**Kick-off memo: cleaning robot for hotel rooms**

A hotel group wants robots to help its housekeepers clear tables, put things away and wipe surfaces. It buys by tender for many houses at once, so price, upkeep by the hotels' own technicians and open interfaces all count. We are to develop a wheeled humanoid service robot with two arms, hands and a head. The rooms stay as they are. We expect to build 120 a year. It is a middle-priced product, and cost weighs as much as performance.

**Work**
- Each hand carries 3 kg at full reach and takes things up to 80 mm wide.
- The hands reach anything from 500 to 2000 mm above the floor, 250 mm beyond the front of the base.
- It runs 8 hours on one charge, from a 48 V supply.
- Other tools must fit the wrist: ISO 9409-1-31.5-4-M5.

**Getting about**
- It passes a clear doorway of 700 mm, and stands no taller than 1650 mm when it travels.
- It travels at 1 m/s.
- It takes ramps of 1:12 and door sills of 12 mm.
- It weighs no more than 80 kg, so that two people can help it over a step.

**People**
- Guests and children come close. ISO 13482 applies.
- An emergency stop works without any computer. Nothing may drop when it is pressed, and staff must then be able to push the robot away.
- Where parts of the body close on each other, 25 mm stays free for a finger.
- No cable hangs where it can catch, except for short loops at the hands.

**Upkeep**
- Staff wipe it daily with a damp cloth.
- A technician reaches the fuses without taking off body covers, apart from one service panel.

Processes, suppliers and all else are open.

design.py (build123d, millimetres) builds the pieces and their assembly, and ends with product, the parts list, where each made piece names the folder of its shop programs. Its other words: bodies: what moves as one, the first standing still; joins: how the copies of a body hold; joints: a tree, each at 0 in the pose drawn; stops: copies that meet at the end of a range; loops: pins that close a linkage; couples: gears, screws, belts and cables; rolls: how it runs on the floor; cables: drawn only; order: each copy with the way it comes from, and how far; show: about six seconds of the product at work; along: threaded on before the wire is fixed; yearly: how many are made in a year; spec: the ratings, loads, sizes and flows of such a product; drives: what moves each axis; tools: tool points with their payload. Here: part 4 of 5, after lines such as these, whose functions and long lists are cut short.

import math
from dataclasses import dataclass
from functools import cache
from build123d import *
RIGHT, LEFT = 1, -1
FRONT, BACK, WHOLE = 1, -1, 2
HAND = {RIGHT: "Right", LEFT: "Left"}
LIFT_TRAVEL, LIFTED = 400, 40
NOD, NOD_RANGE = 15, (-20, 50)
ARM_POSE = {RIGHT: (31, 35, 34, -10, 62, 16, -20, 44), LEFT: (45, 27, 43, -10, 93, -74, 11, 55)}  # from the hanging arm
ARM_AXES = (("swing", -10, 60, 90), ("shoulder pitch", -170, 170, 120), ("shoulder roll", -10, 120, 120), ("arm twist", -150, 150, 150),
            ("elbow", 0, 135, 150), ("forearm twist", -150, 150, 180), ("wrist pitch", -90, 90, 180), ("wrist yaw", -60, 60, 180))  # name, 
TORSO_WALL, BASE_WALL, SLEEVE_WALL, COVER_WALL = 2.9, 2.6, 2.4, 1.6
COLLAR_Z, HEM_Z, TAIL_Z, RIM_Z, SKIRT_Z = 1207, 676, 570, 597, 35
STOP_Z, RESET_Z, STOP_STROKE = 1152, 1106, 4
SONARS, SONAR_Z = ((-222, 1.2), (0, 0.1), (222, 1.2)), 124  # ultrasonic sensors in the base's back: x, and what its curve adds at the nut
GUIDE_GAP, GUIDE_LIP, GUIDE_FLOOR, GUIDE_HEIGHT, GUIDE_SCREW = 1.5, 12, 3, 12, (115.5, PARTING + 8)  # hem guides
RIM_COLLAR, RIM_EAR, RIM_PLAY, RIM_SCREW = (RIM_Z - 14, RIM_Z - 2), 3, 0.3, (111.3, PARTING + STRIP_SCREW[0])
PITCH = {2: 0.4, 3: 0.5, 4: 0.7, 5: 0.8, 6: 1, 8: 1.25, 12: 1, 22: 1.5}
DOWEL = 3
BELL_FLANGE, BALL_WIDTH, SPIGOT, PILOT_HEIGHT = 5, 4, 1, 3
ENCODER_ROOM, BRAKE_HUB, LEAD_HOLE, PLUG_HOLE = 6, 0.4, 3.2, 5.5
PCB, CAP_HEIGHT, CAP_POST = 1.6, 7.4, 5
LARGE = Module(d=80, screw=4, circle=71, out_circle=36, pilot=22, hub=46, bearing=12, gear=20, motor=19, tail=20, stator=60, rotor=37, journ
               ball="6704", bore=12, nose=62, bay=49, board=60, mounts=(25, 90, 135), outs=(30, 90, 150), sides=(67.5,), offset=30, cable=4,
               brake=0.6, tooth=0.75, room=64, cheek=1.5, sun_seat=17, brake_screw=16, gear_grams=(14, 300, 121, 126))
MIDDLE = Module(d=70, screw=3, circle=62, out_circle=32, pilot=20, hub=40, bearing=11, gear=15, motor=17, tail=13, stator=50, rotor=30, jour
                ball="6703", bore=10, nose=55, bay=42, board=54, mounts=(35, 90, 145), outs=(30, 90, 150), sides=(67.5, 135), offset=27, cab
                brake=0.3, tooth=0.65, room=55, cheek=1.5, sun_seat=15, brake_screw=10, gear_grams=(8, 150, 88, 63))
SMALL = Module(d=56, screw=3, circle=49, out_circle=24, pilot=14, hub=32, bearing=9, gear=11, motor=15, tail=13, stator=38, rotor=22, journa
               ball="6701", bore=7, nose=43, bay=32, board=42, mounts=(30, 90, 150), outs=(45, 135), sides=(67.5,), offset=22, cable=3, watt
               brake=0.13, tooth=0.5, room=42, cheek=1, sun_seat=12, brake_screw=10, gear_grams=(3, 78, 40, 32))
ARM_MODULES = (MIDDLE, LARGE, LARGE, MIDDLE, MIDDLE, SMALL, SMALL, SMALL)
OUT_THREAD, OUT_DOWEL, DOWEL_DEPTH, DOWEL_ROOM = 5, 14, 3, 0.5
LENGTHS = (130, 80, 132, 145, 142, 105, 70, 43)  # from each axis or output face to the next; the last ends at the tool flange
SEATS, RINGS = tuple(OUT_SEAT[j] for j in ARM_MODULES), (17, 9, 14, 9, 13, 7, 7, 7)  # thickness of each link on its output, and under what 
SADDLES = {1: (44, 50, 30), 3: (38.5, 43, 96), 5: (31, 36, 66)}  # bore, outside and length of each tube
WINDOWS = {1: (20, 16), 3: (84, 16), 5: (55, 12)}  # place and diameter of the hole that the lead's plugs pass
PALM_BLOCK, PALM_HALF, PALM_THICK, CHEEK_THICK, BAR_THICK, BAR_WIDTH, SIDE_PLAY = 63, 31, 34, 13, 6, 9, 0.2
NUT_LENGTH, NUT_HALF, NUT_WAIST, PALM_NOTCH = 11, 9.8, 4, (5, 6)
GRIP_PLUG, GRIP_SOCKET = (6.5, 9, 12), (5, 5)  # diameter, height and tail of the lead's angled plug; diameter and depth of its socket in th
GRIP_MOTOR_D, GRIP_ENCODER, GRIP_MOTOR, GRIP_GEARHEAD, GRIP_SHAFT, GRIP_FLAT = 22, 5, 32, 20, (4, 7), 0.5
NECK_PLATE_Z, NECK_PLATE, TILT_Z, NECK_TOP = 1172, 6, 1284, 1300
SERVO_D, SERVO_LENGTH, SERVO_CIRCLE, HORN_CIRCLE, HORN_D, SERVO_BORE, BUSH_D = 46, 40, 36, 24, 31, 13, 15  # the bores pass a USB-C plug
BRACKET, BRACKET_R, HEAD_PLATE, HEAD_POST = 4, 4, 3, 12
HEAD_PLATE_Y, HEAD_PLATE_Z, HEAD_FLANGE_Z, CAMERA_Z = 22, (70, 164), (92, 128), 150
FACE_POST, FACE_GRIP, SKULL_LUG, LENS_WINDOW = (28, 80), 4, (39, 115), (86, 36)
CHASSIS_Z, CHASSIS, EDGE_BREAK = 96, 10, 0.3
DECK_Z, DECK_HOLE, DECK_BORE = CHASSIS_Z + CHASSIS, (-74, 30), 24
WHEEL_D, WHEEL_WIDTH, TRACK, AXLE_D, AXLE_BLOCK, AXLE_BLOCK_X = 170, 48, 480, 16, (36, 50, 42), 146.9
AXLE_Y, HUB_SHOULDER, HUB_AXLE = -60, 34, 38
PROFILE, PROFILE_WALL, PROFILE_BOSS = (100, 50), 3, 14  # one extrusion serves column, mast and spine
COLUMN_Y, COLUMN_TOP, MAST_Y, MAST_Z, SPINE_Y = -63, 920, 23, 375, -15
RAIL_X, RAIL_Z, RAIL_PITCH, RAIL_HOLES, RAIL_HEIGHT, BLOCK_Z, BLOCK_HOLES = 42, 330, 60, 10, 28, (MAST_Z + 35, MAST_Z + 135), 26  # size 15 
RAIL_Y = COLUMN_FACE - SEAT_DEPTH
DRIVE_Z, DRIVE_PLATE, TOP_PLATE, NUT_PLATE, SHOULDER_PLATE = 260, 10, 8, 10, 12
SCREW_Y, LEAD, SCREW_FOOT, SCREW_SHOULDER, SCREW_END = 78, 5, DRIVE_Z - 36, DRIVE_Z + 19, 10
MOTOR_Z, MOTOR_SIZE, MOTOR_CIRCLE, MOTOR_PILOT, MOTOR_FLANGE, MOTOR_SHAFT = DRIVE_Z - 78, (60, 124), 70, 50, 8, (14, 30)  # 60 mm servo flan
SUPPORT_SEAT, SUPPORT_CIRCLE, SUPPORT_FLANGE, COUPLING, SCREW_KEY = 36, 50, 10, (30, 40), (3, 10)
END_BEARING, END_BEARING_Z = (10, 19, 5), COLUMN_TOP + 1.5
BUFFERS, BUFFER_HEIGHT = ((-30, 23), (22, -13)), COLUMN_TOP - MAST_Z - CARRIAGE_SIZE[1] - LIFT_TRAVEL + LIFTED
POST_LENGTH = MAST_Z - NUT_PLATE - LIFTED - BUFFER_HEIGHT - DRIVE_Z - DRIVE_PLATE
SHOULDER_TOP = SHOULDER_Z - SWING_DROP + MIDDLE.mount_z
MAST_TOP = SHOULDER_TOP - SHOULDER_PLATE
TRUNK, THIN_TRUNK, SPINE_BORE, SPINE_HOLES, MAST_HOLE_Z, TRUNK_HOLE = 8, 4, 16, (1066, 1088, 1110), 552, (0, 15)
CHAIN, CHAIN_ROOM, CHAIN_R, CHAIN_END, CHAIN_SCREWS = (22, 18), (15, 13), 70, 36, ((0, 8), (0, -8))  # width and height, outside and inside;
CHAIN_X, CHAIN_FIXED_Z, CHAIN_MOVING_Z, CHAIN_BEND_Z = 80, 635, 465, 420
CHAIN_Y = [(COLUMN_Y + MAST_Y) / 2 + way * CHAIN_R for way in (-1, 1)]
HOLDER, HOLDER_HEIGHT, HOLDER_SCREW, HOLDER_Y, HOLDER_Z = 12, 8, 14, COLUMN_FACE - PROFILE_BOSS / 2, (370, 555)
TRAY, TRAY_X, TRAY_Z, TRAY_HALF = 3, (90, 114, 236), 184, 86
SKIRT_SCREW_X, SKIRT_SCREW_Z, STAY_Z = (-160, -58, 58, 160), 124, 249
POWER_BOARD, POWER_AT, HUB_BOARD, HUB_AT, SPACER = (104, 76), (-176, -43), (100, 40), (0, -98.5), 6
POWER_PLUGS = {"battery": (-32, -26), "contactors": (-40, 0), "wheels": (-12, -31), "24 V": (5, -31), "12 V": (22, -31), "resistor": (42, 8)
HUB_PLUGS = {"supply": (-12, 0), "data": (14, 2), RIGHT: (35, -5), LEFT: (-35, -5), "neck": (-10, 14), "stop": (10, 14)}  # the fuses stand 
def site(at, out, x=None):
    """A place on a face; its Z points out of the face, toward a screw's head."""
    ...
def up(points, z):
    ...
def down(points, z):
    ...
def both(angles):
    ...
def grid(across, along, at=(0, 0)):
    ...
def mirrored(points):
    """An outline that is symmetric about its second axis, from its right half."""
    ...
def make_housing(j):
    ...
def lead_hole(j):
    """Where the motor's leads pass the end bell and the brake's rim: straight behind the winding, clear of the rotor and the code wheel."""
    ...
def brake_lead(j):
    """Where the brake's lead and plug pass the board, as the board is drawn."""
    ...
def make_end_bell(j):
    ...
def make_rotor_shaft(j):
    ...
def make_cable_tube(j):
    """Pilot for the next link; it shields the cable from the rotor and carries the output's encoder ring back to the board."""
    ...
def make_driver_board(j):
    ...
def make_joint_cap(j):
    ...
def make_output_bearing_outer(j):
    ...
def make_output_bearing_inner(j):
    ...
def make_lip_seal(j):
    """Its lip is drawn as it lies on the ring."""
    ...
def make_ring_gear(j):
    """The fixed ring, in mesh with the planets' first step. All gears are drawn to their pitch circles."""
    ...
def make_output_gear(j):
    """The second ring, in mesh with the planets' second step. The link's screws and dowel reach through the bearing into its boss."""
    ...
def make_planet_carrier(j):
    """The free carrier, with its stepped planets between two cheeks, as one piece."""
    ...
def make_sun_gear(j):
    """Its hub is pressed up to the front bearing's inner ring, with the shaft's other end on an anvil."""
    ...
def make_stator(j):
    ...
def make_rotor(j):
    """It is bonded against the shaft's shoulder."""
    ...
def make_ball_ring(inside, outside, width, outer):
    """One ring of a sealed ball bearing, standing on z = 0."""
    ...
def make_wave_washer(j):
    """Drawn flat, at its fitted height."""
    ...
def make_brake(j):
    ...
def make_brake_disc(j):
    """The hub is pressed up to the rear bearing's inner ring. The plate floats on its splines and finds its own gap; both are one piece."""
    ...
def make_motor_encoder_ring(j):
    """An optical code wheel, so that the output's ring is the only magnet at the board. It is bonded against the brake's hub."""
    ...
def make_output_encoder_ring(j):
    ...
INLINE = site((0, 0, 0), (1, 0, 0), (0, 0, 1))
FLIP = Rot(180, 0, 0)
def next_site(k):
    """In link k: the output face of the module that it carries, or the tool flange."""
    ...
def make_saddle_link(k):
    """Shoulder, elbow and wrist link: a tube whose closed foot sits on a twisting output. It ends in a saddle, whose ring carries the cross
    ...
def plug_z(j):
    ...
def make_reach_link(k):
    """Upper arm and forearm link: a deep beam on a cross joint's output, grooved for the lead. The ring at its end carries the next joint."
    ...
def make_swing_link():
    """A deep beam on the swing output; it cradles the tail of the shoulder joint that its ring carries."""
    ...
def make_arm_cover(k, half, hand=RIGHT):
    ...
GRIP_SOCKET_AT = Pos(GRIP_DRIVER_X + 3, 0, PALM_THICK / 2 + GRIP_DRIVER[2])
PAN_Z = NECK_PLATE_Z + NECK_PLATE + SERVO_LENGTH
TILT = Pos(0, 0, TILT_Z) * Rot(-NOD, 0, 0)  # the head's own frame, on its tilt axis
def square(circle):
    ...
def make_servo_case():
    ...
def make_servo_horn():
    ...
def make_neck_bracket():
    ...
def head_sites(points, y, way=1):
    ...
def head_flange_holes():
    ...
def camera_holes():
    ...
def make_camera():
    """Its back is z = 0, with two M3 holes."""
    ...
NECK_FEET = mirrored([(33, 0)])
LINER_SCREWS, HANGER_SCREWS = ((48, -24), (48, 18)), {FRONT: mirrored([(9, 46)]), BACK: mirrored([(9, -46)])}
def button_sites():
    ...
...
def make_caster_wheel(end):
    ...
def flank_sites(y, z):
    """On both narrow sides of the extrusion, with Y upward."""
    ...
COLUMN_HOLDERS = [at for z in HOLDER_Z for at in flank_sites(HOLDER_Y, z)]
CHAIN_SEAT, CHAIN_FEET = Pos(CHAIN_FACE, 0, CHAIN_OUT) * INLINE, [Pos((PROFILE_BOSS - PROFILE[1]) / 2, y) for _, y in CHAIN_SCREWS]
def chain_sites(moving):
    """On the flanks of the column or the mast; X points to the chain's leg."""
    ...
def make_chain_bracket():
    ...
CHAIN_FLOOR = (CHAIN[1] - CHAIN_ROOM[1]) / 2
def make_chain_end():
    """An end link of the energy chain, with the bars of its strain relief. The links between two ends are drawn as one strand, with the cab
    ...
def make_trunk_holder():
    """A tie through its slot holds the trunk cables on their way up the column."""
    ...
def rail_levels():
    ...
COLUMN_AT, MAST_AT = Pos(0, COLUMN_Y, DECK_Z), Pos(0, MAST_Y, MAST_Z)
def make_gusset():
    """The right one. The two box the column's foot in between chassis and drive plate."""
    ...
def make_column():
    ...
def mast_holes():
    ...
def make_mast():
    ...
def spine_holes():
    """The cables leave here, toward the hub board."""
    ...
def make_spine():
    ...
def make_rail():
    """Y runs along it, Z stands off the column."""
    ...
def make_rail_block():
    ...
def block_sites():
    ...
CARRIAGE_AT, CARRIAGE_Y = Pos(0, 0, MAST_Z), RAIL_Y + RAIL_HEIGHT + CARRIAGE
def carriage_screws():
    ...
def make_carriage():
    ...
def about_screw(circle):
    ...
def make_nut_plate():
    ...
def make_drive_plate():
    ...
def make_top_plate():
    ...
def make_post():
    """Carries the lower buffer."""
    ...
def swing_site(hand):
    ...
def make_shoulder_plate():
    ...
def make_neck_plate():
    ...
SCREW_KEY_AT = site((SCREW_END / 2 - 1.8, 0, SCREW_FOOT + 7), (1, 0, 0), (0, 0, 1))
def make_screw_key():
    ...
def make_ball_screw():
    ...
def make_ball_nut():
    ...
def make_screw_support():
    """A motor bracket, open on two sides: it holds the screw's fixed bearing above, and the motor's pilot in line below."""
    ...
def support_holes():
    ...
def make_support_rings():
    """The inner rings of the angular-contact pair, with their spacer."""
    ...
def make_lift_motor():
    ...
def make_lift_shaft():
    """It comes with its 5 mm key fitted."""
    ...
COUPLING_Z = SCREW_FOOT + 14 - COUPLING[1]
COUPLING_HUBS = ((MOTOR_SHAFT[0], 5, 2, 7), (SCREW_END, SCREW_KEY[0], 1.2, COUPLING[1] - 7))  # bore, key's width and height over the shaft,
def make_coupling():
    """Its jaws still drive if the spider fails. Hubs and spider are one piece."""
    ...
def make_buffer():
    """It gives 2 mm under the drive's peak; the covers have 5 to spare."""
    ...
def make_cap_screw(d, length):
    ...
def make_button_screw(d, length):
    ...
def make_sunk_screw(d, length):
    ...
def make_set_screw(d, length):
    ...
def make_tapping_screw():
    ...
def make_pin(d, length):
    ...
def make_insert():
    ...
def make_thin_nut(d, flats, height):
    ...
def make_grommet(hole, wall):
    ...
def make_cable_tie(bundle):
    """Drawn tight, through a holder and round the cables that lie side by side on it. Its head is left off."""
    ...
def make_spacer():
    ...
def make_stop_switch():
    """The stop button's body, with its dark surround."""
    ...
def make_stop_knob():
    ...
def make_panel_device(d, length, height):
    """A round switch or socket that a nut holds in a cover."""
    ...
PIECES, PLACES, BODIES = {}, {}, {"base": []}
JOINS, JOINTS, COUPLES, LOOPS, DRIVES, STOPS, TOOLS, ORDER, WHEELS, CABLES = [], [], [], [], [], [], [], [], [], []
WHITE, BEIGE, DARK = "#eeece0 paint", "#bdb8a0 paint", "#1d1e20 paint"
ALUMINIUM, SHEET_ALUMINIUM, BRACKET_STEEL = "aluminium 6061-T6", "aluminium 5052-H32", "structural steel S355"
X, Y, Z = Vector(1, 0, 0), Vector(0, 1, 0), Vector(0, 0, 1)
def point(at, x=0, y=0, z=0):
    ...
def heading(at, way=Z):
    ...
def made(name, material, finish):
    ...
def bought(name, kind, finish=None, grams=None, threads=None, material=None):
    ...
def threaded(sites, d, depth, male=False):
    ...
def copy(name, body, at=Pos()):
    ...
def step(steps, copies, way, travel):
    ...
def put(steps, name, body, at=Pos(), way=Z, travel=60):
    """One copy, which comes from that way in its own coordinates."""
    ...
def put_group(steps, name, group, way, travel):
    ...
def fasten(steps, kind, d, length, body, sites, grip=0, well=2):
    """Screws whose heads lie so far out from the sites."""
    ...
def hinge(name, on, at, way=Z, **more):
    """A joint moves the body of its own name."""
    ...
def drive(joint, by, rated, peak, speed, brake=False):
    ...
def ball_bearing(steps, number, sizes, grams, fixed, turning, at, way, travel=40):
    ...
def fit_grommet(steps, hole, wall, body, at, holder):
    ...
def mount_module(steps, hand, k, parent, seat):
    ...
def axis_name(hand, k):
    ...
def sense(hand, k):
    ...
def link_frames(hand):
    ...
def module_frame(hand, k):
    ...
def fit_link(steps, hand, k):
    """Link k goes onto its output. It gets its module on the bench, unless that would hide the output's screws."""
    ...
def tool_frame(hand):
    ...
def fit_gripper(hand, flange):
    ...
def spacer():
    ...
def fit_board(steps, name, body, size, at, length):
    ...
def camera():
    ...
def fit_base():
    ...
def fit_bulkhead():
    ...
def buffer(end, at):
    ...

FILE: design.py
def fit_trunk_ways():
    for at in COLUMN_HOLDERS:
        holder = put(ORDER, made("Trunk holder", "PA12", "white plastic"), "base", at, Z, 20)
        fasten(ORDER, "Cap screw", 4, 10, "base", [at * Pos(0, HOLDER_SCREW)], 4)
        tie = copy(bought(("Right" if at.position.X > 0 else "Left") + " cable tie", "cable tie 4.8 x 120", "black plastic", 0.6, material="PA6"), "base", at)
        ORDER.append({"put": [tie], "in_place": "tied"})
        JOINS.append([tie, holder, "linked"])
    length = CHAIN_FIXED_Z + CHAIN_MOVING_Z - 2 * CHAIN_BEND_Z + math.pi * CHAIN_R
    for body, end in (("base", "fixed"), ("lift", "moving")):
        kind = f"energy chain {CHAIN[0]} x {CHAIN[1]}, bend radius {CHAIN_R}, {length:.0f} long: its {end} end with strain relief, and half of its links"
        for at in chain_sites(body == "lift"):
            put(ORDER, made("Chain bracket", SHEET_ALUMINIUM, "aluminium"), body, at, Z, 20)
            fasten(ORDER, "Cap screw", 4, 10, body, [at * foot for foot in CHAIN_FEET], TRAY)
            put(ORDER, bought(f"Energy chain {end} end", kind, "black plastic", 50, material="PA6-GF30"), body, at * CHAIN_SEAT, Z, 20)
            fasten(ORDER, "Button screw", 3, 6, body, [at * CHAIN_SEAT * hole for hole in up(CHAIN_SCREWS, CHAIN_FLOOR)], 0, CHAIN[1])

def fit_lift():
    lift = hinge("lift", "base", MAST_AT, type="slide", range=[-LIFTED, LIFT_TRAVEL - LIFTED])
    axis = Pos(0, SCREW_Y)
    screw_at, motor_at, coupling_at = (axis * Pos(0, 0, z) for z in (DRIVE_Z, MOTOR_Z, COUPLING_Z))
    screw, bench, deck = hinge("lift screw", "base", screw_at), [], DRIVE_Z + DRIVE_PLATE
    put(bench, made("Drive plate", ALUMINIUM, "aluminium"), "base")
    put(bench, made("Post", ALUMINIUM, "aluminium"), "base", Pos(*BUFFERS[0], deck))
    fasten(bench, "Cap screw", 5, 20, "base", down(BUFFERS[:1], DRIVE_Z))
    kind = "fixed-side screw support 12 with bracket for a 60 mm flange, aluminium, angular-contact bearing pair"
    step(bench, [copy(bought("Screw support", kind, "black anodised aluminium", 300, threaded(support_holes(), 5, SUPPORT_FLANGE)), "base", screw_at),
                 copy(bought("Screw support inner rings", kind, "steel", 30), screw, screw_at)], -Z, 40)
    fasten(bench, "Cap screw", 5, 20, "base", up(about_screw(SUPPORT_CIRCLE), deck))
    kind = f"ball screw 16 x {LEAD} with flanged nut, machined ends"
    spindle, nut = step(bench, [copy(bought("Ball screw", kind, "steel", 970, threaded([Pos(0, 0, DRIVE_Z - SUPPORT_FLANGE)], 12, 11, True)), screw, axis),
                                copy(bought("Ball nut", kind, "steel", 190), lift, axis * Pos(0, 0, MAST_Z - NUT_PLATE))], Z, 80)
    put(bench, bought("Thin nut M12", "ISO4035 M12x1"), screw, screw_at * Pos(0, 0, -SUPPORT_FLANGE - 1) * FLIP, Z, 30)
    JOINS.append([put(bench, bought("Screw key", "parallel key DIN 6885 A 3 x 3 x 10", "steel", 0.7), screw, axis * SCREW_KEY_AT, Z, 40), spindle, "press"])
    hubs = [thread for hole, _, proud, level in COUPLING_HUBS for thread in threaded([Pos(COUPLING[0] / 2, 0, level) * INLINE], 3, (COUPLING[0] - hole) / 2 - proud)]
    put(bench, bought("Coupling", "jaw coupling 30 x 40, 7 Nm, keyed bores 14 and 10", "aluminium", 60, hubs), screw, coupling_at, -Z)
    kind = "servo motor 60 mm flange 48 V 200 W 0.64 Nm with brake, keyed shaft and multi-turn absolute encoder"
    motor = step(bench, [copy(bought("Lift motor", kind, "black paint", 1150), "base", motor_at), copy(bought("Lift motor shaft", kind, "steel", 110), screw, motor_at)], -Z, 60)
    fasten(bench, "Cap screw", 5, 16, "base", down(about_screw(MOTOR_CIRCLE), MOTOR_Z), MOTOR_FLANGE)
    fasten(bench, "Set screw", 3, 6, screw, [coupling_at * Pos(hole / 2 + proud, 0, level) * INLINE for hole, _, proud, level in COUPLING_HUBS], 6)
    put_group(ORDER, "lift drive", bench, Z, 880)
    fasten(ORDER, "Cap screw", 5, 20, "base", up(gusset_holes(True), deck))
    lower = buffer("Lower", Pos(*BUFFERS[0], deck + POST_LENGTH))

    for at in SWITCH_SITES:
        put(ORDER, bought("Limit switch", SWITCH.bought, SWITCH.finish, SWITCH.grams), "base", at, Z, 15)
        fasten(ORDER, "Cap screw", 3, 6, "base", [at * hole for hole in up(SWITCH.holes(), EAR[1])])
    kind = "profile rail guide size 15 (HGH15CA), 580 long, with two blocks"
    for x in both([RAIL_X]):
        rail_at = site((x, RAIL_Y, RAIL_Z), Y, -X)
        runner = bought("Rail block", kind, "steel", 180, threaded(up(grid(BLOCK_HOLES, BLOCK_HOLES), RAIL_HEIGHT), 4, 5))
        guide = step(ORDER, [copy(bought("Rail", kind, "steel", 840), "base", rail_at), *(copy(runner, lift, at) for at in block_sites() if at.position.X * x > 0)], Y, 40)
        for hidden in (False, True):
            fasten(ORDER, "Cap screw", 4, 20, "base", [rail_at * Pos(0, y, 9.7) for y in rail_levels() if any(abs(RAIL_Z + y - z) < 36 for z in BLOCK_Z) == hidden])
        ORDER[-1]["aside"] = {name: [0, 0, 200] for name in guide[1:]}
    carriage = put(ORDER, made("Carriage", ALUMINIUM, "aluminium"), lift, CARRIAGE_AT, Y, 40)
    fasten(ORDER, "Sunk screw", 4, 14, lift, carriage_screws())
    plate = put(ORDER, made("Nut plate", ALUMINIUM, "aluminium"), lift, Pos(), Z, 560)
    fasten(ORDER, "Cap screw", 5, 20, lift, down(about_screw(38), MAST_Z - NUT_PLATE - 10))
    mast = put(ORDER, made("Mast", "aluminium 6063-T6", "aluminium"), lift, MAST_AT, Z, 540)
    fasten(ORDER, "Cap screw", 5, 60, lift, head_sites(mast_holes(), MAST_Y + PROFILE[1] / 2))
    for at in flank_sites(MAST_Y, MAST_HOLE_Z):
        fit_grommet(ORDER, SPINE_BORE, PROFILE_WALL, lift, at, mast)
    fasten(ORDER, "Cap screw", 6, 20, lift, down(profile_holes(MAST_Y), MAST_Z - NUT_PLATE))
    put(ORDER, made("Top plate", ALUMINIUM, "aluminium"), "base", Pos(), Z, 130)
    fasten(ORDER, "Cap screw", 6, 20, "base", up(profile_holes(COLUMN_Y), COLUMN_TOP + TOP_PLATE))
    fit_trunk_ways()
    upper = buffer("Upper", Pos(*BUFFERS[1], COLUMN_TOP) * FLIP)
    rings = ball_bearing(ORDER, "6800", END_BEARING, 5, "base", screw, axis * Pos(0, 0, END_BEARING_Z), Z)
    JOINS.append([rings[1], spindle, "press"])
    COUPLES.append({"follows": screw, "drive": lift, "ratio": -360 / LEAD, "between": [spindle, nut], "unit": True})
    STOPS.extend([{"joint": lift, "at": -LIFTED, "between": [plate, lower]}, {"joint": lift, "at": LIFT_TRAVEL - LIFTED, "between": [carriage, upper]}])
    drive(lift, motor, 500, 1000, 100, True)  # 0.64 Nm on a lead of 5 gives 720 N at 90 per cent; the driver limits it


def fit_shoulders():
    bench = []
    for hand in HAND:
        for k, (_, low, high, _) in enumerate(ARM_AXES):
            hinge(axis_name(hand, k), axis_name(hand, k - 1) if k else "lift", module_frame(hand, k), Z * sense(hand, k), range=[end - ARM_POSE[hand][k] for end in (low, high)])
    plate = put(bench, made("Shoulder plate", ALUMINIUM, "aluminium"), "lift")
    fit_grommet(bench, DECK_BORE, SHOULDER_PLATE, "lift", down([TRUNK_HOLE], MAST_TOP)[0], plate)
    for hand in HAND:
        mount_module(bench, hand, 0, "lift", SHOULDER_PLATE)
        fit_link(bench, hand, 0)
    spine = put(bench, made("Spine", "aluminium 6063-T6", "black anodised aluminium"), "lift", spine_at := Pos(0, SPINE_Y, SHOULDER_TOP) * Rot(0, 0, 90), Z, 140)
    for at in spine_holes():
        fit_grommet(bench, SPINE_BORE, PROFILE_WALL, "lift", spine_at * at, spine)
    fasten(bench, "Cap screw", 6, 25, "lift", down(profile_holes(SPINE_Y, True), MAST_TOP))
    fit_board(bench, "Hub board", "lift", HUB_BOARD, Pos(*HUB_AT, SHOULDER_TOP), 16)
    put_group(ORDER, "shoulder beam", bench, Z, 60)
    fasten(ORDER, "Cap screw", 8, 30, "lift", up(profile_holes(MAST_Y), SHOULDER_TOP))


def servo(steps, fixed, moving, at):
    kind = "hollow-shaft servo actuator 46 mm 24 V 20 W, 30:1, 2 Nm, spring-applied brake of 0.1 Nm at the rotor, absolute encoder, CAN"
    parts = step(steps, [copy(bought("Servo case", kind, "black paint", 175, threaded(down(square(SERVO_CIRCLE), -SERVO_LENGTH), 3, 8)), fixed, at[0]),
                         copy(bought("Servo horn", kind, "steel", 25, threaded(up(square(HORN_CIRCLE), 0), 3, 7)), moving, at[1])], heading(at[0]), 40)
    drive(moving, parts, 2, 5, 120, True)


HEAD_CAMERA = TILT * site((0, HEAD_PLATE_Y + HEAD_PLATE + SPACER, CAMERA_Z), Y, X)


def fit_neck():
    bench, top, pan_at = [], NECK_PLATE_Z + NECK_PLATE, Pos(0, 0, PAN_Z)
    pan, tilt = hinge("neck pan", "lift", pan_at, range=[-90, 90]), hinge("neck tilt", "neck pan", TILT, -X, range=[end - NOD for end in NOD_RANGE])
    put(bench, made("Neck plate", ALUMINIUM, "aluminium"), "lift")
    servo(bench, "lift", pan, (pan_at, pan_at))
    fasten(bench, "Cap screw", 3, 10, "lift", down(square(SERVO_CIRCLE), NECK_PLATE_Z))
    put_group(ORDER, "neck base", bench, Z, 40)
    fasten(ORDER, "Sunk screw", 5, 16, "lift", up(profile_holes(SPINE_Y, True), top))
    bracket = put(ORDER, made("Neck bracket", BRACKET_STEEL, "zinc steel"), pan, pan_at)
    fit_grommet(ORDER, BUSH_D, BRACKET, pan, pan_at * Pos(0, 0, BRACKET), bracket)
    fasten(ORDER, "Cap screw", 3, 8, pan, up(square(HORN_CIRCLE), PAN_Z + BRACKET))
    horn = Pos(SERVO_LENGTH / 2, 0, 0) * INLINE
    servo(ORDER, pan, tilt, (Pos(0, 0, TILT_Z) * horn, TILT * horn))
    fasten(ORDER, "Cap screw", 3, 8, pan, [Pos(0, 0, TILT_Z) * horn * at for at in down(square(SERVO_CIRCLE), -SERVO_LENGTH)], BRACKET)
    for hand, side in HAND.items():
        step(ORDER, [copy(made(side + " liner", "PA12", BEIGE), "lift")], heading(link_frames(hand)[0] * Rot(0, 0, -3 * hand), X), 260)
        fasten(ORDER, "Cap screw", 3, 10, "lift", up([(hand * x, y) for x, y in LINER_SCREWS], top + 4))


def fit_head():
    tilt = "neck tilt"
    put(ORDER, made("Head bracket", BRACKET_STEEL, "zinc steel"), tilt, TILT, Z)
    fasten(ORDER, "Cap screw", 3, 8, tilt, [TILT * Pos(SERVO_LENGTH / 2, 0, 0) * INLINE * at for at in up(square(HORN_CIRCLE), BRACKET)])
    ORDER.append({"put": [copy(made("Neck cover", "PA12", BEIGE), "lift")], "path": [[0, 0, 40], [0, 26, 55], [0, 0, 160]]})  # down over the bracket
    fasten(ORDER, "Cap screw", 3, 10, "lift", up(NECK_FEET, NECK_PLATE_Z + NECK_PLATE + 4))
    put(ORDER, made("Head plate", SHEET_ALUMINIUM, "aluminium"), tilt, TILT * site((0, HEAD_PLATE_Y, 0), -Y, X), -Z)
    fasten(ORDER, "Cap screw", 3, 8, tilt, [TILT * at for at in head_sites(head_flange_holes(), HEAD_PLATE_Y - BRACKET, -1)])
    holes = [HEAD_CAMERA * at for at in down(camera_holes(), 0)]
    step(ORDER, [copy(spacer(), tilt, at) for at in holes], heading(HEAD_CAMERA), 15)
    put(ORDER, camera(), tilt, HEAD_CAMERA)
    fasten(ORDER, "Cap screw", 3, 12, tilt, holes, SPACER + HEAD_PLATE)
    put(ORDER, made("Head shell", "PA12", WHITE), tilt, Pos(), -Y, 170)
    fasten(ORDER, "Tapping screw", 2.9, 9.5, tilt, [TILT * at for at in head_sites(mirrored([SKULL_LUG]), HEAD_PLATE_Y + HEAD_PLATE)])
    bench = []
    JOINS.append([put(bench, made("Face", "PA12", BEIGE), tilt), put(bench, made("Visor", "resin", "#0b0c0e plastic"), tilt, Pos(), Y + Z), "glue"])
    put_group(ORDER, "face", bench, Y, 120)
    fasten(ORDER, "Cap screw", 3, 8, tilt, [TILT * at for at in head_sites(mirrored([FACE_POST]), HEAD_PLATE_Y + HEAD_PLATE)], FACE_GRIP, 80)


def panel_device(steps, name, kind, finish, grams, d, body, at, wall):
    """It goes through its cover from outside, and a thin nut holds it. Gives the copies of its step."""
    unit = step(steps, [copy(bought(name, kind, finish, grams, threaded([Pos()], d, 14, True)), body, at)], heading(at), 60)
    put(steps, bought(f"Panel nut M{d}", f"panel nut M{d} x {PITCH[d]}", "black plastic", 2, threaded([Pos(0, 0, 4)], d, 4)), body, at * Pos(0, 0, -wall) * FLIP)
    return unit


def fit_body_covers():
    stay = put(ORDER, made("Sleeve stay", "PA12", "white plastic"), "base", SLEEVE_STAY, Z, 20)
    fasten(ORDER, "Cap screw", 4, 10, "base", [SLEEVE_STAY * at for at in STAY_FEET], 4)
    JOINS.append([put(ORDER, bought("Insert", "INSERT M3x4"), "base", SLEEVE_STAY * Pos(0, 0, -SLEEVE_WALL), Z, 15), stay, "press"])
    for half, end in ((BACK, "Back"), (FRONT, "Front")):
        put(ORDER, made(end + " sleeve", "ABS", BEIGE), "base", Pos(), Y * half, 170)
        fasten(ORDER, "Button screw", 4, 10, "base", sleeve_sites(half), SLEEVE_WALL)
    fasten(ORDER, "Sunk screw", 3, 8, "base", [SLEEVE_STAY])
    fit_bulkhead()
    for half, end in ((BACK, "Back"), (FRONT, "Front")):
        bench = []
        cover = put(bench, made(end + " base cover", "ABS", WHITE), "base")
        if half == FRONT:
            JOINS.append([put(bench, made("Rim collar", "PA12", "white plastic"), "base", Pos(), -Y, 170), cover, "glue"])
        else:
            for side, at in zip(HAND.values(), strip_sites()):
                strip = put(bench, made(side + " seam strip", "PA12", "white plastic"), "base", Pos(), Y, 110)
                JOINS.extend([[strip, cover, "glue"], [put(bench, bought("Insert", "INSERT M3x4"), "base", at * Pos(0, 0, -BASE_WALL - 2 * RIM_PLAY), Z, 15), strip, "press"]])
            panel_device(bench, "Main switch", "main switch 60 V 63 A, 22 mm panel mount", "black plastic", 70, 22, "base", port_sites()[0], BASE_WALL + 0.5)
            panel_device(bench, "Charging socket", "keyed charging socket 60 V 15 A, 22 mm panel mount", "steel", 30, 22, "base", port_sites()[1], BASE_WALL + 0.5)
            panel_device(bench, "Release switch", "key switch 12 mm, 24 V 2 A", "steel", 12, 12, "base", release_site(), BASE_WALL + 0.15)
            for at, (_, curve) in zip(sonar_sites(), SONARS):
                panel_device(bench, "Ultrasonic sensor", "ultrasonic range sensor 12 V, 22 mm panel mount, bus", "black plastic", 15, 22, "base", at, BASE_WALL + curve)
        put_group(ORDER, end.lower() + " base cover", bench, Y * half, 300)
        fasten(ORDER, "Button screw", 4, 8, "base", [at * Pos(0, 0, BASE_WALL + 0.4) for at in skirt_brackets() if at.position.Y * half > 0])
    fasten(ORDER, "Button screw", 3, 8, "base", strip_sites(), 0.15)
    fasten(ORDER, "Tapping screw", 2.9, 9.5, "base", up(mirrored([RIM_SCREW]), RIM_COLLAR[0] + RIM_EAR), 0, 20)
    for half, end in ((BACK, "Back"), (FRONT, "Front")):
        bench = []
        shell = put(bench, made(end + " torso shell", "ABS", WHITE), "lift")
        JOINS.append([put(bench, made(end + " hanger", "PA12", "white plastic"), "lift", Pos(), -Z - Y * half), shell, "glue"])
        JOINS.append([put(bench, made(end + " hem guide", "PA12", "#bdb8a0 plastic"), "lift", Pos(), -Y * half, 170), shell, "glue"])
        if half == BACK:
            stop, reset = button_sites()
            kind = "emergency stop switch 22 mm with a 30 mm mushroom head, latching, pull to release, two normally closed contacts, 24 V"
            unit = panel_device(bench, "Stop switch", kind, "#2a1416 plastic", 45, 22, "lift", stop, TORSO_WALL + 1)
            unit.append(copy(bought("Stop button", kind, "#a3141f plastic", 8), "stop button", stop))
            hinge("stop button", "lift", stop, -Z, type="slide", range=[0, STOP_STROKE], holds_by=unit)
            panel_device(bench, "Reset button", "push button 12 mm, 24 V", "black plastic", 8, 12, "lift", reset, TORSO_WALL + 0.2)
            for index, at in enumerate(panel_sites(), 1):
                lug = step(bench, [copy(made(f"Panel lug {'ABCD'[index - 1]}", "PA12", "white plastic"), "lift")], Y, 30)[0]
                JOINS.extend([[lug, shell, "glue"], [put(bench, bought("Insert", "INSERT M3x4"), "lift", at * Pos(0, 0, -TORSO_WALL - 0.3), Z, 15), lug, "press"]])  # the knurled insert is melted in
        put_group(ORDER, end.lower() + " torso shell", bench, Y * half, 220)
        fasten(ORDER, "Cap screw", 4, 10, "lift", up(HANGER_SCREWS[half], NECK_PLATE_Z + NECK_PLATE + 4))
    fasten(ORDER, "Tapping screw", 2.9, 9.5, "lift", down(mirrored([GUIDE_SCREW]), HEM_Z))  # with the lift run up


fit_base()
fit_lift()
fit_shoulders()
fit_neck()
for arm in HAND:
    fit_link(ORDER, arm, 1)
fit_body_covers()
for arm in HAND:
    links = [fit_link(ORDER, arm, number) for number in range(2, 8)]
    fit_gripper(arm, links[-1])
fit_head()
put(ORDER, made("Back panel", "ABS", "#e4e2d6 paint"), "lift", Pos(), -Y)
fasten(ORDER, "Sunk screw", 3, 8, "lift", panel_sites())

# ================================================================ cables
BEND, SPLAY = 3.05, 3  # radius, in diameters; how much a twin lead spreads at its terminals


def cable(d, *legs, finish="black rubber", side=0):
    """Each leg is a body, its frame and the corners of the way in that frame. A corner's fourth number is its radius. With a side, it is that half of a twin lead."""
    way = [(body, (frame * Pos(*corner[:3])).position) for body, frame, corners in legs for corner in corners]
    radii = [corner[3] if len(corner) > 3 else BEND * d for _, _, corners in legs for corner in corners]
    runs = [(b - a).normalized() for (_, a), (_, b) in zip(way, way[1:])]
    aside = Plane(way[0][1], z_dir=runs[0]).x_dir * side * d / 4
    through = [(way[0][0], way[0][1] + aside * SPLAY, runs[0])]
    for (body, corner), radius, before, after in zip(way[1:], radii[1:], runs, runs[1:]):
        reach = radius * math.tan(math.radians(before.get_angle(after)) / 2)
        entry, aside = corner + aside - before * reach, aside - (before + after) * (aside.dot(after) / (1 + before.dot(after)))
        through += [(body, entry, before), (body, corner + aside + after * reach, after)][reach < 0.01:]
    through.append((way[-1][0], way[-1][1] + aside * SPLAY, runs[-1]))
    CABLES.append({"d": d / 2 if side else d, "finish": finish, "through": [[body, point(Pos(at)), heading(Pos(), run)] for body, at, run in through]})


def twin_lead(*legs):
    cable(3, *legs, finish="red rubber", side=1)
    cable(3, *legs, side=-1)


def inlet(j):
    return j.board / 2 - 6, 0, plug_z(j)


def arm_way(k):
    """In link k: from its own joint's bore to the next driver's plug, or to the gripper."""
    j = ARM_MODULES[k]
    over = j.offset + SEATS[k] + 2.2
    if k == 7:
        x, _, z = point(Pos(LENGTHS[7], 0) * GRIP_SOCKET_AT, -GRIP_PLUG[2], 0, GRIP_PLUG[1] - GRIP_PLUG[0] / 2)
        return [(0, 0, 47), (14, 0, 47), (26, 0, 38), (LENGTHS[7], 0, 37), (x - 4, 0, z), (x, 0, z)]
    x, _, z = plug = tuple((next_site(k) * Pos(inlet(ARM_MODULES[k + 1]))).position)
    if k == 0:
        return [(0, 0, -20), (x - 6, 0, z), plug]
    if k == 1:
        return [(WINDOWS[k][0], 0, 0), (WINDOWS[k][0], 0, -32), (40, 0, z), plug]
    if k == 6:
        return [(0, -over, 0), (39, -over, 0), (39, -over, z), (39, 0, z), plug]
    return [(WINDOWS[k][0], 0, 0), (WINDOWS[k][0], 0, z), plug] if k in SADDLES else [(0, 0, over), (x, 0, over), plug]


def wire_arm(hand):
    for k, j in enumerate(ARM_MODULES):
        before, frame, d = axis_name(hand, k - 1) if k else "lift", module_frame(hand, k), j.cable
        cable(d, (before, frame, [(-3 * d - 1, 0, plug_z(j)), (d / 2, 0, plug_z(j))]), (axis_name(hand, k), link_frames(hand)[k], arm_way(k)))
        x, y = lead_hole(j)
        cable(2.4, (before, frame, [(x, y, j.motor_z + SPIGOT + 0.3), (x, y, j.board_z)]), finish="orange rubber")  # the three phases, in one sleeve
        (x, y), board = brake_lead(j), frame * Pos(0, 0, j.board_z) * FLIP
        cable(1.2, (before, board, [(x, y, -ENCODER_ROOM), (x, y, PCB + 2), (x + 4, y, PCB + 2)]), finish="red rubber")  # through the board, to its socket
    cable(2.4, (axis_name(hand, 7), tool_frame(hand), [(PALM_NOTCH[0], 0, z / 2) for z in (GRIP_MOTOR_D, PALM_THICK)]), finish="orange rubber")  # the grip motor's phases and encoder


def power_plug(name, dx=0, dy=0):
    return POWER_AT[0] + POWER_PLUGS[name][0] + dx, POWER_AT[1] + POWER_PLUGS[name][1] + dy, SHELF_Z + SPACER + PCB


def hub_plug(name, dx=0):
    return HUB_AT[0] + HUB_PLUGS[name][0] + dx, HUB_AT[1] + HUB_PLUGS[name][1], SHOULDER_TOP + SPACER + PCB


def terminal(name, x=0, y=0, index=0):
    """On the top of a unit."""
    return point(UNITS[name].frames()[index], x, y, UNITS[name].size[2])


def arch(start, level, *corners):
    """Up from a terminal, along at a level, and on to the corners that have a height of their own."""
    first = next(i for i, corner in enumerate(corners) if len(corner) == 3)
    return [start, *((*corner[:2], level) for corner in (start, *corners[:first + 1])), *corners[first:]]


def wire_base():
    switch, socket = (at * Pos(0, 0, -depth) for at, depth in zip(port_sites(), (34, 24)))
    heavy = (
        [(74, BATTERY_Y + UNITS["Battery"].size[1] / 2, 190), (74, -10, 190), terminal("Fuse", -14)],
        [*arch(terminal("Fuse", 14), 236, (112, -10), (118, -80, 276)), (118, -180, 276), point(switch, 5, 0, -30), point(switch, 5)],
        [point(switch, -5), point(switch, -5, 0, -62), (-110, -130, 270), *arch(power_plug("battery", 3.6), 270, (0, 0, 0))[1::-1]],
        arch(power_plug("contactors", 0, -3.6), 262, (-216, 92), (-120, 148), terminal("Contactor", -12, 8)),
        arch(terminal("Contactor", 12, 8), 176, terminal("Contactor", -12, 8, 1)),
        arch(power_plug("contactors", 0, 3.6), 250, (-212, 84), (-120, 132), terminal("Contactor", 12, -8, 1)))
    for way in heavy:
        cable(6, ("base", Pos(), way), finish="red rubber")
    cable(6, ("base", Pos(), [power_plug("battery", -3.6), (*power_plug("battery", -3.6)[:2], 232), (-200, -118, 232), (-142, -118, 232)]))
    two_core = (
        [point(socket), point(socket, z=-60), (*point(socket, z=-60)[:2], terminal("Battery")[2])],
        arch(power_plug("wheels"), 240, terminal("Contactor", -12, 8, 2)),
        arch(terminal("Contactor", -12, -8, 2), 236, terminal("Wheel driver", 2, 10)),
        arch(power_plug("lift"), 228, (-150, 50), (-70, 50), (-24, 34), terminal("Lift driver", -24, 8)),
        arch(power_plug("24 V"), 254, terminal("Converter 24 V", -22, -12)),
        arch(power_plug("12 V"), 272, terminal("Converter 12 V", -16)),
        arch(power_plug("resistor"), 214, terminal("Braking resistor", -13)),
        arch(terminal("Converter 12 V", 18), 160, terminal("Fuse box", -20)),
        arch(terminal("Fuse box", 20, -6), 262, (190, 90), terminal("Computer", 34, 24, 1)),
        arch(terminal("Fuse box", 10, -6), 272, (186, 84), terminal("Computer", 14, 24)))
    for way in two_core:
        cable(5, ("base", Pos(), way))
    driver_face = terminal("Lift driver", y=UNITS["Lift driver"].size[1] / 2)[1]
    for d, x in ((8, -8), (5, 8)):  # phases and brake; encoder
        cable(d, ("base", Pos(), [(x, driver_face, 150), (x, SCREW_Y - MOTOR_SIZE[0] / 2, 150)]), finish="orange rubber")
    for hand, dip in ((RIGHT, (-20, -10, 62)), (LEFT, (-74, -16, 62))):
        axle, (x, y), level = TRACK / 2 - HUB_SHOULDER - HUB_AXLE, (DECK_HOLE[0], DECK_HOLE[1] + 4.5 * hand), SHELF_Z + 16
        cable(8, ("base", Pos(), [(terminal("Wheel driver", 48)[0], y, level), (x, y, level), (x, y, dip[2]), dip]),
              (HAND[hand].lower() + " rocker", Pos(), [(hand * (axle - 50), AXLE_Y, WHEEL_D / 2), (hand * axle, AXLE_Y, WHEEL_D / 2)]))
    sonars, release = [at * Pos(0, 0, -16) for at in sonar_sites()], release_site() * Pos(0, 0, -20)
    signals = (
        arch(terminal("Computer", 34, 24), 250, terminal("Computer", 34, -24, 1)),
        arch(terminal("Converter 24 V", 17, -4), 192, terminal("Safety relay", -28, -4)),
        arch(terminal("Safety relay", -20, 6), 198, terminal("Contactor", 0, -14, 1)),
        arch(terminal("Safety relay", -12, 6), 204, terminal("Contactor", 0, -14)),
        arch(terminal("Safety relay", -4, 6), 210, (60, 162), (-150, 162), terminal("Contactor", 8, -14, 2)),
        arch(terminal("Safety relay", 4, 6), 234, (-100, 118), terminal("Wheel driver", 38, 29)),
        arch(terminal("Safety relay", -20, -6), 212, (110, 84), (64, 40), (4, 32), terminal("Lift driver", 4)),
        arch(terminal("Safety relay", 20), 250, terminal("Computer", -16, 30, 1)),
        arch(terminal("Computer", -36, 12, 1), 250, (96, 55), (62, 48, 220), (14, 40, 220), (14, -6, 220), terminal("Lift driver", 14, 8)),
        arch(terminal("Lift driver", -14, 8), 220, (-14, 40), (-40, 44), (-90, 70), (-112, 70, SHELF_Z + 12), (terminal("Wheel driver", 48)[0], 70, SHELF_Z + 12)),
        arch(terminal("Computer", -42, 18, 1), 256, (96, 61), (66, 52, 204), (24, 40, 200), (22, 24, 150), (10, 24, 134), terminal("Inertial unit", 10)),
        arch(terminal("Computer", -42, 30, 1), 248, (100, 150), (26, 204, 170), (0, 232, DECK_Z + 18), (0, SCANNER_AT[1] - 26, DECK_Z + 18)),
        [*arch(terminal("Computer", -36, 24, 1), 282, (114, 140), (0, 0, 0))[:3], point(EYE, -36, 0, -60), point(EYE, -36)],
        *(arch(terminal("Lift driver", 27 + 3 * way, 8), 229 - 3 * way, (30, 34 - 3 * way), (68, 38 - 3 * way, 290 + 3 * way), (21, -28 + 2 * way, 300 + 3 * way), (21, -28 + 2 * way, at.position.Z), point(at, 9, 0, 12))
          for way, at in zip((-1, 1), SWITCH_SITES)),
        arch(terminal("Computer", -14, -30), 256, (166, -110), (180, -170, 150), point(sonars[2], z=-16), point(sonars[2])),
        *([point(at, 0, 11, 3), point(at, 0, 28, 3), (way * 150, -242, SONAR_Z + 28), (way * 34, -250, SONAR_Z + 28), point(sonars[1], way * 26, 0, 3), point(sonars[1], way * 11, 0, 3)]
          for at, way in zip(sonars[::2], (-1, 1))),
        [point(sonars[1], 0, -11, 3), (0, -257, CHASSIS_Z - 8), (0, CLIFF_SITE.position.Y - CLIFF.size[1] / 2, CHASSIS_Z - 8)],
        [point(release), point(release, z=-50), (-130, -150, 286), (-192, -60, 282), (-192, 56, 282), terminal("Wheel driver", -16, 13)],
        arch(terminal("Converter 24 V", -10, -12), 232, terminal("Wheel driver", 4, 30)))
    for way in signals:
        cable(3, ("base", Pos(), way), finish="grey rubber")
    twin_lead(("base", Pos(), arch(terminal("Computer", -30, 30, 1), 254, terminal("Speaker", 14))))
    for hand, fan in zip(HAND, fan_sites()):
        x, y, _ = start = terminal("Fuse box", 5 * hand - 4, 7)
        twin_lead(("base", Pos(), [start, (x, y, fan.position.Z), (fan.position.X, y, fan.position.Z), point(fan)]))


def chain_way(x):
    """From the fixed end down round the bend and up to the moving end."""
    (fixed, moving), bottom, radius = CHAIN_Y, CHAIN_BEND_Z - CHAIN_R, CHAIN_R - 0.5
    return (("base", Pos(), [(x, fixed, CHAIN_FIXED_Z - CHAIN_END / 2), (x, fixed, bottom, radius)]),
            ("lift", Pos(), [(x, moving, bottom, radius), (x, moving, CHAIN_MOVING_Z - CHAIN_END / 2)]))


def wire_trunks():
    """Each is tied up the column, hangs in an energy chain, and goes on inside mast and spine to the hub board."""
    riser, crest, back = PROFILE[0] / 2 + HOLDER_HEIGHT + TRUNK / 2, CHAIN_FIXED_Z + 70, SPINE_Y - PROFILE[0] / 2 - 1
    trunks = (  # diameter, side, offset from the middle of its way, lead in the base, hole in the spine, plug
        (TRUNK, LEFT, 0, arch(power_plug("torso"), 234, (-72, -24, 290)), 1, hub_plug("supply")),
        (TRUNK, RIGHT, -2, [(TRAY_X[1] + 14, -24, 212), (72, -24, 212), (72, -24, 290)], 2, hub_plug("data")),
        (THIN_TRUNK, RIGHT, 4, arch(terminal("Safety relay", -34), 226, (78, 0, 280)), 2, hub_plug("data", 7)))
    for d, hand, off, lead, hole, plug in trunks:
        x, y, level, inside = hand * (CHAIN_X + off), HOLDER_Y + off, SPINE_HOLES[hole], (hand * 4.5, TRUNK_HOLE[1] + off)
        cable(d, ("base", Pos(), [*lead, (hand * riser, y, 330), (hand * riser, y, crest - 45), (hand * riser, y + 10, crest + off), (x, CHAIN_Y[0], crest + off)]), *chain_way(x),
              ("lift", Pos(), [(x, CHAIN_Y[1], CHAIN_MOVING_Z + 30), (x, MAST_Y + off, MAST_HOLE_Z), (inside[0], MAST_Y + off, MAST_HOLE_Z), (*inside, MAST_TOP - 60), (*inside, SHOULDER_TOP + 8),
                               (hand * (12 + off), 12 + off, level), (hand * 0.5 + off, back, level), (*plug[:2], level), plug]))
    for hand in HAND:
        cable(CHAIN[1], *chain_way(hand * CHAIN_X), finish="black plastic")  # the chain's links


def wire_torso():
    level = SPINE_HOLES[0]
    for hand in HAND:
        end = point(swing_site(hand), *inlet(MIDDLE))
        cable(4, ("lift", Pos(), arch(hub_plug(hand), level, (end[0], HUB_AT[1], end[2]), end)))
    for at, depth, x, pins in zip(button_sites(), (40, 20), (-4, 4), (-4, 4)):
        plug = hub_plug("stop", pins)
        twin_lead(("lift", Pos(), [plug, (*plug[:2], level), (x / 2, HUB_AT[1] + 4, level + 24), point(at, z=-depth - 14), point(at, z=-depth)]))

    def into_spine(plug, x, dz):
        return [plug, (*plug[:2], level + dz), (x, SPINE_Y - PROFILE[0] / 2 - 3, level + dz)]

    cable(3, ("lift", Pos(), [*into_spine(hub_plug("neck", -3), -5, -2), (-5, 8, level - 2), (-5, 8, PAN_Z - SERVO_LENGTH)]))
    cable(3, ("lift", Pos(), [*into_spine(hub_plug("neck"), -1.7, 2), (-1.7, 0, level + 2)]), ("neck pan", Pos(), [(-1.7, 0, TILT_Z - SERVO_D / 2)]))
    cable(3, ("lift", Pos(), [*into_spine(hub_plug("data", -11), 1.7, 3), (1.7, 0, level + 3)]),
          ("neck pan", Pos(), [(1.7, 0, PAN_Z + 14), (0, -29, TILT_Z - 24), (0, -29, TILT_Z + 22)]),
          ("neck tilt", TILT, [(-20, -66, 112), (-36, 0, CAMERA_Z), (-36, HEAD_PLATE_Y + HEAD_PLATE + SPACER, CAMERA_Z)]))


wire_base()
wire_trunks()
wire_torso()
for arm in HAND:
    wire_arm(arm)


def placed(name, piece):
    return [at * piece for at in PLACES[name]]


if __name__ == "__main__":
    assembly = Compound(children=[
        *placed("Chassis", make_chassis()),  # Chassis
        *placed("Column", make_column()),  # Column
        *placed("Cap screw M8x30", make_cap_screw(8, 30)),  # Cap screw M8x30
        *placed("Gusset", make_gusset()),  # Gusset
        *placed("Cap screw M5x20", make_cap_screw(5, 20)),  # Cap screw M5x20
        *placed("Cap screw M6x20", make_cap_screw(6, 20)),  # Cap screw M6x20
        *placed("Grommet 24x10", make_grommet(24, 10)),  # Grommet 24x10
        *placed("Axle block", make_axle_block()),  # Axle block
        *placed("Cap screw M6x50", make_cap_screw(6, 50)),  # Cap screw M6x50
        *placed("Rocker", make_rocker()),  # Rocker
        *placed("Rocker bush", make_rocker_bush()),  # Rocker bush
        *placed("Rocker pin", make_rocker_pin()),  # Rocker pin
        *placed("Cap screw M6x25", make_cap_screw(6, 25)),  # Cap screw M6x25
        *placed("Hub stator", make_hub_stator()),  # Hub stator
        *placed("Hub wheel", make_hub_rotor()),  # Hub wheel
        *placed("Set screw M6x8", make_set_screw(6, 8)),  # Set screw M6x8
        *placed("Front caster plate", make_caster_plate(FRONT)),  # Front caster plate
        *placed("Front caster fork", make_caster_fork(FRONT)),  # Front caster fork
        *placed("Front caster wheel", make_caster_wheel(FRONT)),  # Front caster wheel
        *placed("Cap screw M5x12", make_cap_screw(5, 12)),  # Cap screw M5x12
        *placed("Rear caster plate", make_caster_plate(BACK)),  # Rear caster plate
        *placed("Rear caster fork", make_caster_fork(BACK)),  # Rear caster fork
        *placed("Rear caster wheel", make_caster_wheel(BACK)),  # Rear caster wheel
        *placed("Skirt bracket", make_skirt_bracket(SKIRT_SCREW_Z)),  # Skirt bracket
        *placed("Cover stay", make_skirt_bracket(STAY_Z)),  # Cover stay
        *placed("Laser scanner", make_scanner()),  # Laser scanner
        *placed("Bulkhead", make_bulkhead()),  # Bulkhead
        *placed("Camera mount", make_camera_mount()),  # Camera mount
        *placed("Camera", make_camera()),  # Camera
        *placed("Cap screw M3x6", make_cap_screw(3, 6)),  # Cap screw M3x6
        *placed("Tapping screw", make_tapping_screw()),  # Tapping screw
        *placed("Cliff sensor", make_unit(CLIFF)),  # Cliff sensor
        *placed("Cap screw M3x10", make_cap_screw(3, 10)),  # Cap screw M3x10
        *placed("Fan", make_fan()),  # Fan
        *placed("Cap screw M3x20", make_cap_screw(3, 20)),  # Cap screw M3x20
        *placed("Battery", make_unit(UNITS["Battery"])),  # Battery
        *placed("Fuse", make_unit(UNITS["Fuse"])),  # Fuse
        *placed("Cap screw M4x10", make_cap_screw(4, 10)),  # Cap screw M4x10
        *placed("Contactor", make_unit(UNITS["Contactor"])),  # Contactor
        *placed("Safety relay", make_unit(UNITS["Safety relay"])),  # Safety relay
        *placed("Converter 24 V", make_unit(UNITS["Converter 24 V"])),  # Converter 24 V
        *placed("Converter 12 V", make_unit(UNITS["Converter 12 V"])),  # Converter 12 V
        *placed("Fuse box", make_unit(UNITS["Fuse box"])),  # Fuse box
        *placed("Braking resistor", make_unit(UNITS["Braking resistor"])),  # Braking resistor

        *placed("Lift driver", make_unit(UNITS["Lift driver"])),  # Lift driver
        *placed("Inertial unit", make_unit(UNITS["Inertial unit"])),  # Inertial unit
        *placed("Speaker", make_unit(UNITS["Speaker"])),  # Speaker
        *placed("Right tray", make_tray(RIGHT)),  # Right tray
        *placed("Left tray", make_tray(LEFT)),  # Left tray
        *placed("Computer", make_unit(UNITS["Computer"])),  # Computer
        *placed("Wheel driver", make_unit(UNITS["Wheel driver"])),  # Wheel driver
        *placed("Spacer", make_spacer()),  # Spacer
        *placed("Power board", make_flat_board(POWER_BOARD)),  # Power board
        *placed("Cap screw M3x12", make_cap_screw(3, 12)),  # Cap screw M3x12
        *placed("Drive plate", make_drive_plate()),  # Drive plate
        *placed("Post", make_post()),  # Post
        *placed("Screw support", make_screw_support()),  # Screw support
        *placed("Screw support inner rings", make_support_rings()),  # Screw support inner rings
        *placed("Ball screw", make_ball_screw()),  # Ball screw
        *placed("Ball nut", make_ball_nut()),  # Ball nut
        *placed("Thin nut M12", make_thin_nut(12, 18, 6)),  # Thin nut M12
        *placed("Screw key", make_screw_key()),  # Screw key
        *placed("Coupling", make_coupling()),  # Coupling
        *placed("Lift motor", make_lift_motor()),  # Lift motor
        *placed("Lift motor shaft", make_lift_shaft()),  # Lift motor shaft
        *placed("Cap screw M5x16", make_cap_screw(5, 16)),  # Cap screw M5x16
        *placed("Set screw M3x6", make_set_screw(3, 6)),  # Set screw M3x6
        *placed("Lower buffer", make_buffer()),  # Lower buffer
        *placed("Limit switch", make_unit(SWITCH)),  # Limit switch
        *placed("Rail", make_rail()),  # Rail
        *placed("Rail block", make_rail_block()),  # Rail block
        *placed("Cap screw M4x20", make_cap_screw(4, 20)),  # Cap screw M4x20
        *placed("Carriage", make_carriage()),  # Carriage
        *placed("Sunk screw M4x14", make_sunk_screw(4, 14)),  # Sunk screw M4x14
        *placed("Nut plate", make_nut_plate()),  # Nut plate
        *placed("Mast", make_mast()),  # Mast
        *placed("Cap screw M5x60", make_cap_screw(5, 60)),  # Cap screw M5x60
        *placed("Top plate", make_top_plate()),  # Top plate
        *placed("Trunk holder", make_trunk_holder()),  # Trunk holder
        *placed("Right cable tie", make_cable_tie(TRUNK + THIN_TRUNK)),  # Right cable tie
        *placed("Left cable tie", make_cable_tie(TRUNK)),  # Left cable tie
        *placed("Chain bracket", make_chain_bracket()),  # Chain bracket
        *placed("Energy chain fixed end", make_chain_end()),  # Energy chain fixed end
        *placed("Energy chain moving end", make_chain_end()),  # Energy chain moving end
        *placed("Upper buffer", make_buffer()),  # Upper buffer
        *placed("Bearing 6800 outer ring", make_ball_ring(*END_BEARING, True)),  # Bearing 6800 outer ring
        *placed("Bearing 6800 inner ring", make_ball_ring(*END_BEARING, False)),  # Bearing 6800 inner ring
        *placed("Shoulder plate", make_shoulder_plate()),  # Shoulder plate
        *placed("Grommet 24x12", make_grommet(24, 12)),  # Grommet 24x12
        *placed("Housing 70", make_housing(MIDDLE)),  # Housing 70
        *placed("Bearing 6703 outer ring", make_ball_ring(MIDDLE.journal, MIDDLE.seat, BALL_WIDTH, True)),  # Bearing 6703 outer ring
        *placed("Bearing 6703 inner ring", make_ball_ring(MIDDLE.journal, MIDDLE.seat, BALL_WIDTH, False)),  # Bearing 6703 inner ring
        *placed("Stator 70", make_stator(MIDDLE)),  # Stator 70
        *placed("Rotor shaft 70", make_rotor_shaft(MIDDLE)),  # Rotor shaft 70
        *placed("Rotor 70", make_rotor(MIDDLE)),  # Rotor 70
        *placed("Wave washer 70", make_wave_washer(MIDDLE)),  # Wave washer 70
        *placed("End bell 70", make_end_bell(MIDDLE)),  # End bell 70
        *placed("Brake 70", make_brake(MIDDLE)),  # Brake 70
        *placed("Brake disc 70", make_brake_disc(MIDDLE)),  # Brake disc 70
        *placed("Cap screw M2x10", make_cap_screw(2, 10)),  # Cap screw M2x10
        *placed("Sun gear 70", make_sun_gear(MIDDLE)),  # Sun gear 70
        *placed("Motor encoder ring 70", make_motor_encoder_ring(MIDDLE)),  # Motor encoder ring 70
        *placed("Ring gear 70", make_ring_gear(MIDDLE)),  # Ring gear 70
        *placed("Planet carrier 70", make_planet_carrier(MIDDLE)),  # Planet carrier 70
        *placed("Output gear 70", make_output_gear(MIDDLE)),  # Output gear 70
        *placed("Output bearing 70 outer ring", make_output_bearing_outer(MIDDLE)),  # Output bearing 70 outer ring
        *placed("Output bearing 70 inner ring", make_output_bearing_inner(MIDDLE)),  # Output bearing 70 inner ring
        *placed("Lip seal 70", make_lip_seal(MIDDLE)),  # Lip seal 70
        *placed("Cap screw M3x40", make_cap_screw(3, 40)),  # Cap screw M3x40
        *placed("Cable tube 70", make_cable_tube(MIDDLE)),  # Cable tube 70
        *placed("Dowel 3x14", make_pin(DOWEL, OUT_DOWEL)),  # Dowel 3x14
        *placed("Output encoder ring 70", make_output_encoder_ring(MIDDLE)),  # Output encoder ring 70
        *placed("Driver board 70", make_driver_board(MIDDLE)),  # Driver board 70
        *placed("Joint cap 54", make_joint_cap(MIDDLE)),  # Joint cap 54
        *placed("Cap screw M3x55", make_cap_screw(3, 55)),  # Cap screw M3x55
        *placed("Swing link", make_swing_link()),  # Swing link
        *placed("Housing 80", make_housing(LARGE)),  # Housing 80
        *placed("Bearing 6704 outer ring", make_ball_ring(LARGE.journal, LARGE.seat, BALL_WIDTH, True)),  # Bearing 6704 outer ring
        *placed("Bearing 6704 inner ring", make_ball_ring(LARGE.journal, LARGE.seat, BALL_WIDTH, False)),  # Bearing 6704 inner ring
        *placed("Stator 80", make_stator(LARGE)),  # Stator 80
        *placed("Rotor shaft 80", make_rotor_shaft(LARGE)),  # Rotor shaft 80
        *placed("Rotor 80", make_rotor(LARGE)),  # Rotor 80
        *placed("Wave washer 80", make_wave_washer(LARGE)),  # Wave washer 80
        *placed("End bell 80", make_end_bell(LARGE)),  # End bell 80
        *placed("Brake 80", make_brake(LARGE)),  # Brake 80
        *placed("Brake disc 80", make_brake_disc(LARGE)),  # Brake disc 80
        *placed("Cap screw M2x16", make_cap_screw(2, 16)),  # Cap screw M2x16
        *placed("Sun gear 80", make_sun_gear(LARGE)),  # Sun gear 80
        *placed("Motor encoder ring 80", make_motor_encoder_ring(LARGE)),  # Motor encoder ring 80
        *placed("Ring gear 80", make_ring_gear(LARGE)),  # Ring gear 80
        *placed("Planet carrier 80", make_planet_carrier(LARGE)),  # Planet carrier 80
        *placed("Output gear 80", make_output_gear(LARGE)),  # Output gear 80
        *placed("Output bearing 80 outer ring", make_output_bearing_outer(LARGE)),  # Output bearing 80 outer ring
        *placed("Output bearing 80 inner ring", make_output_bearing_inner(LARGE)),  # Output bearing 80 inner ring
        *placed("Lip seal 80", make_lip_seal(LARGE)),  # Lip seal 80
        *placed("Cap screw M4x50", make_cap_screw(4, 50)),  # Cap screw M4x50
        *placed("Cable tube 80", make_cable_tube(LARGE)),  # Cable tube 80
        *placed("Output encoder ring 80", make_output_encoder_ring(LARGE)),  # Output encoder ring 80
        *placed("Driver board 80", make_driver_board(LARGE)),  # Driver board 80
        *placed("Joint cap 60", make_joint_cap(LARGE)),  # Joint cap 60
        *placed("Cap screw M4x70", make_cap_screw(4, 70)),  # Cap screw M4x70
        *placed("Swing cover A", make_arm_cover(0, 1)),  # Swing cover A
        *placed("Button screw M3x8", make_button_screw(3, 8)),  # Button screw M3x8
        *placed("Swing cover B", make_arm_cover(0, -1)),  # Swing cover B
        *placed("Spine", make_spine()),  # Spine
        *placed("Grommet 16x3", make_grommet(16, 3)),  # Grommet 16x3
        *placed("Hub board", make_flat_board(HUB_BOARD)),  # Hub board
        *placed("Cap screw M3x16", make_cap_screw(3, 16)),  # Cap screw M3x16
        *placed("Neck plate", make_neck_plate()),  # Neck plate
        *placed("Servo case", make_servo_case()),  # Servo case
        *placed("Servo horn", make_servo_horn()),  # Servo horn
        *placed("Sunk screw M5x16", make_sunk_screw(5, 16)),  # Sunk screw M5x16
        *placed("Neck bracket", make_neck_bracket()),  # Neck bracket
        *placed("Grommet 15x4", make_grommet(15, 4)),  # Grommet 15x4
        *placed("Cap screw M3x8", make_cap_screw(3, 8)),  # Cap screw M3x8
        *placed("Right liner", make_right_liner()),  # Right liner
        *placed("Left liner", make_left_liner()),  # Left liner
        *placed("Shoulder link", make_saddle_link(1)),  # Shoulder link
        *placed("Cap screw M4x60", make_cap_screw(4, 60)),  # Cap screw M4x60
        *placed("Right shoulder cover A", make_arm_cover(1, 1, RIGHT)),  # Right shoulder cover A
        *placed("Right shoulder cover B", make_arm_cover(1, -1, RIGHT)),  # Right shoulder cover B
        *placed("Left shoulder cover A", make_arm_cover(1, 1, LEFT)),  # Left shoulder cover A
        *placed("Left shoulder cover B", make_arm_cover(1, -1, LEFT)),  # Left shoulder cover B
        *placed("Sleeve stay", make_sleeve_stay()),  # Sleeve stay
        *placed("Back sleeve", make_sleeve(BACK)),  # Back sleeve
        *placed("Button screw M4x10", make_button_screw(4, 10)),  # Button screw M4x10
        *placed("Front sleeve", make_sleeve(FRONT)),  # Front sleeve
        *placed("Back base cover", make_base_cover(BACK)),  # Back base cover
        *placed("Right seam strip", make_right_strip()),  # Right seam strip
        *placed("Left seam strip", make_left_strip()),  # Left seam strip
        *placed("Main switch", make_panel_device(22, 34, 8)),  # Main switch
        *placed("Panel nut M22", make_thin_nut(22, 26, 4)),  # Panel nut M22
        *placed("Charging socket", make_panel_device(22, 24, 5)),  # Charging socket
        *placed("Release switch", make_panel_device(12, 20, 4)),  # Release switch
        *placed("Panel nut M12", make_thin_nut(12, 15, 4)),  # Panel nut M12
        *placed("Ultrasonic sensor", make_panel_device(22, 16, 3)),  # Ultrasonic sensor
        *placed("Button screw M4x8", make_button_screw(4, 8)),  # Button screw M4x8
        *placed("Front base cover", make_base_cover(FRONT)),  # Front base cover
        *placed("Rim collar", make_rim_collar()),  # Rim collar
        *placed("Back torso shell", make_torso_shell(BACK)),  # Back torso shell
        *placed("Back hanger", make_hanger(BACK)),  # Back hanger
        *placed("Back hem guide", make_hem_guide(BACK)),  # Back hem guide
        *placed("Stop switch", make_stop_switch()),  # Stop switch
        *placed("Stop button", make_stop_knob()),  # Stop button
        *placed("Reset button", make_panel_device(12, 20, 3)),  # Reset button
        *placed("Panel lug A", make_panel_lug(0)),  # Panel lug A
        *placed("Insert", make_insert()),  # Insert
        *placed("Panel lug B", make_panel_lug(1)),  # Panel lug B
        *placed("Panel lug C", make_panel_lug(2)),  # Panel lug C
        *placed("Panel lug D", make_panel_lug(3)),  # Panel lug D
        *placed("Front torso shell", make_torso_shell(FRONT)),  # Front torso shell
        *placed("Front hanger", make_hanger(FRONT)),  # Front hanger
        *placed("Front hem guide", make_hem_guide(FRONT)),  # Front hem guide
        *placed("Upper arm link", make_reach_link(2)),  # Upper arm link
        *placed("Cap screw M3x60", make_cap_screw(3, 60)),  # Cap screw M3x60
        *placed("Right upper arm cover A", make_arm_cover(2, 1, RIGHT)),  # Right upper arm cover A
        *placed("Right upper arm cover B", make_arm_cover(2, -1, RIGHT)),  # Right upper arm cover B
        *placed("Elbow link", make_saddle_link(3)),  # Elbow link
        *placed("Right elbow cover A", make_arm_cover(3, 1, RIGHT)),  # Right elbow cover A
        *placed("Right elbow cover B", make_arm_cover(3, -1, RIGHT)),  # Right elbow cover B
        *placed("Forearm link", make_reach_link(4)),  # Forearm link
        *placed("Housing 56", make_housing(SMALL)),  # Housing 56
        *placed("Bearing 6701 outer ring", make_ball_ring(SMALL.journal, SMALL.seat, BALL_WIDTH, True)),  # Bearing 6701 outer ring
        *placed("Bearing 6701 inner ring", make_ball_ring(SMALL.journal, SMALL.seat, BALL_WIDTH, False)),  # Bearing 6701 inner ring
        *placed("Stator 56", make_stator(SMALL)),  # Stator 56
        *placed("Rotor shaft 56", make_rotor_shaft(SMALL)),  # Rotor shaft 56
        *placed("Rotor 56", make_rotor(SMALL)),  # Rotor 56
        *placed("Wave washer 56", make_wave_washer(SMALL)),  # Wave washer 56
        *placed("End bell 56", make_end_bell(SMALL)),  # End bell 56
        *placed("Brake 56", make_brake(SMALL)),  # Brake 56
        *placed("Brake disc 56", make_brake_disc(SMALL)),  # Brake disc 56
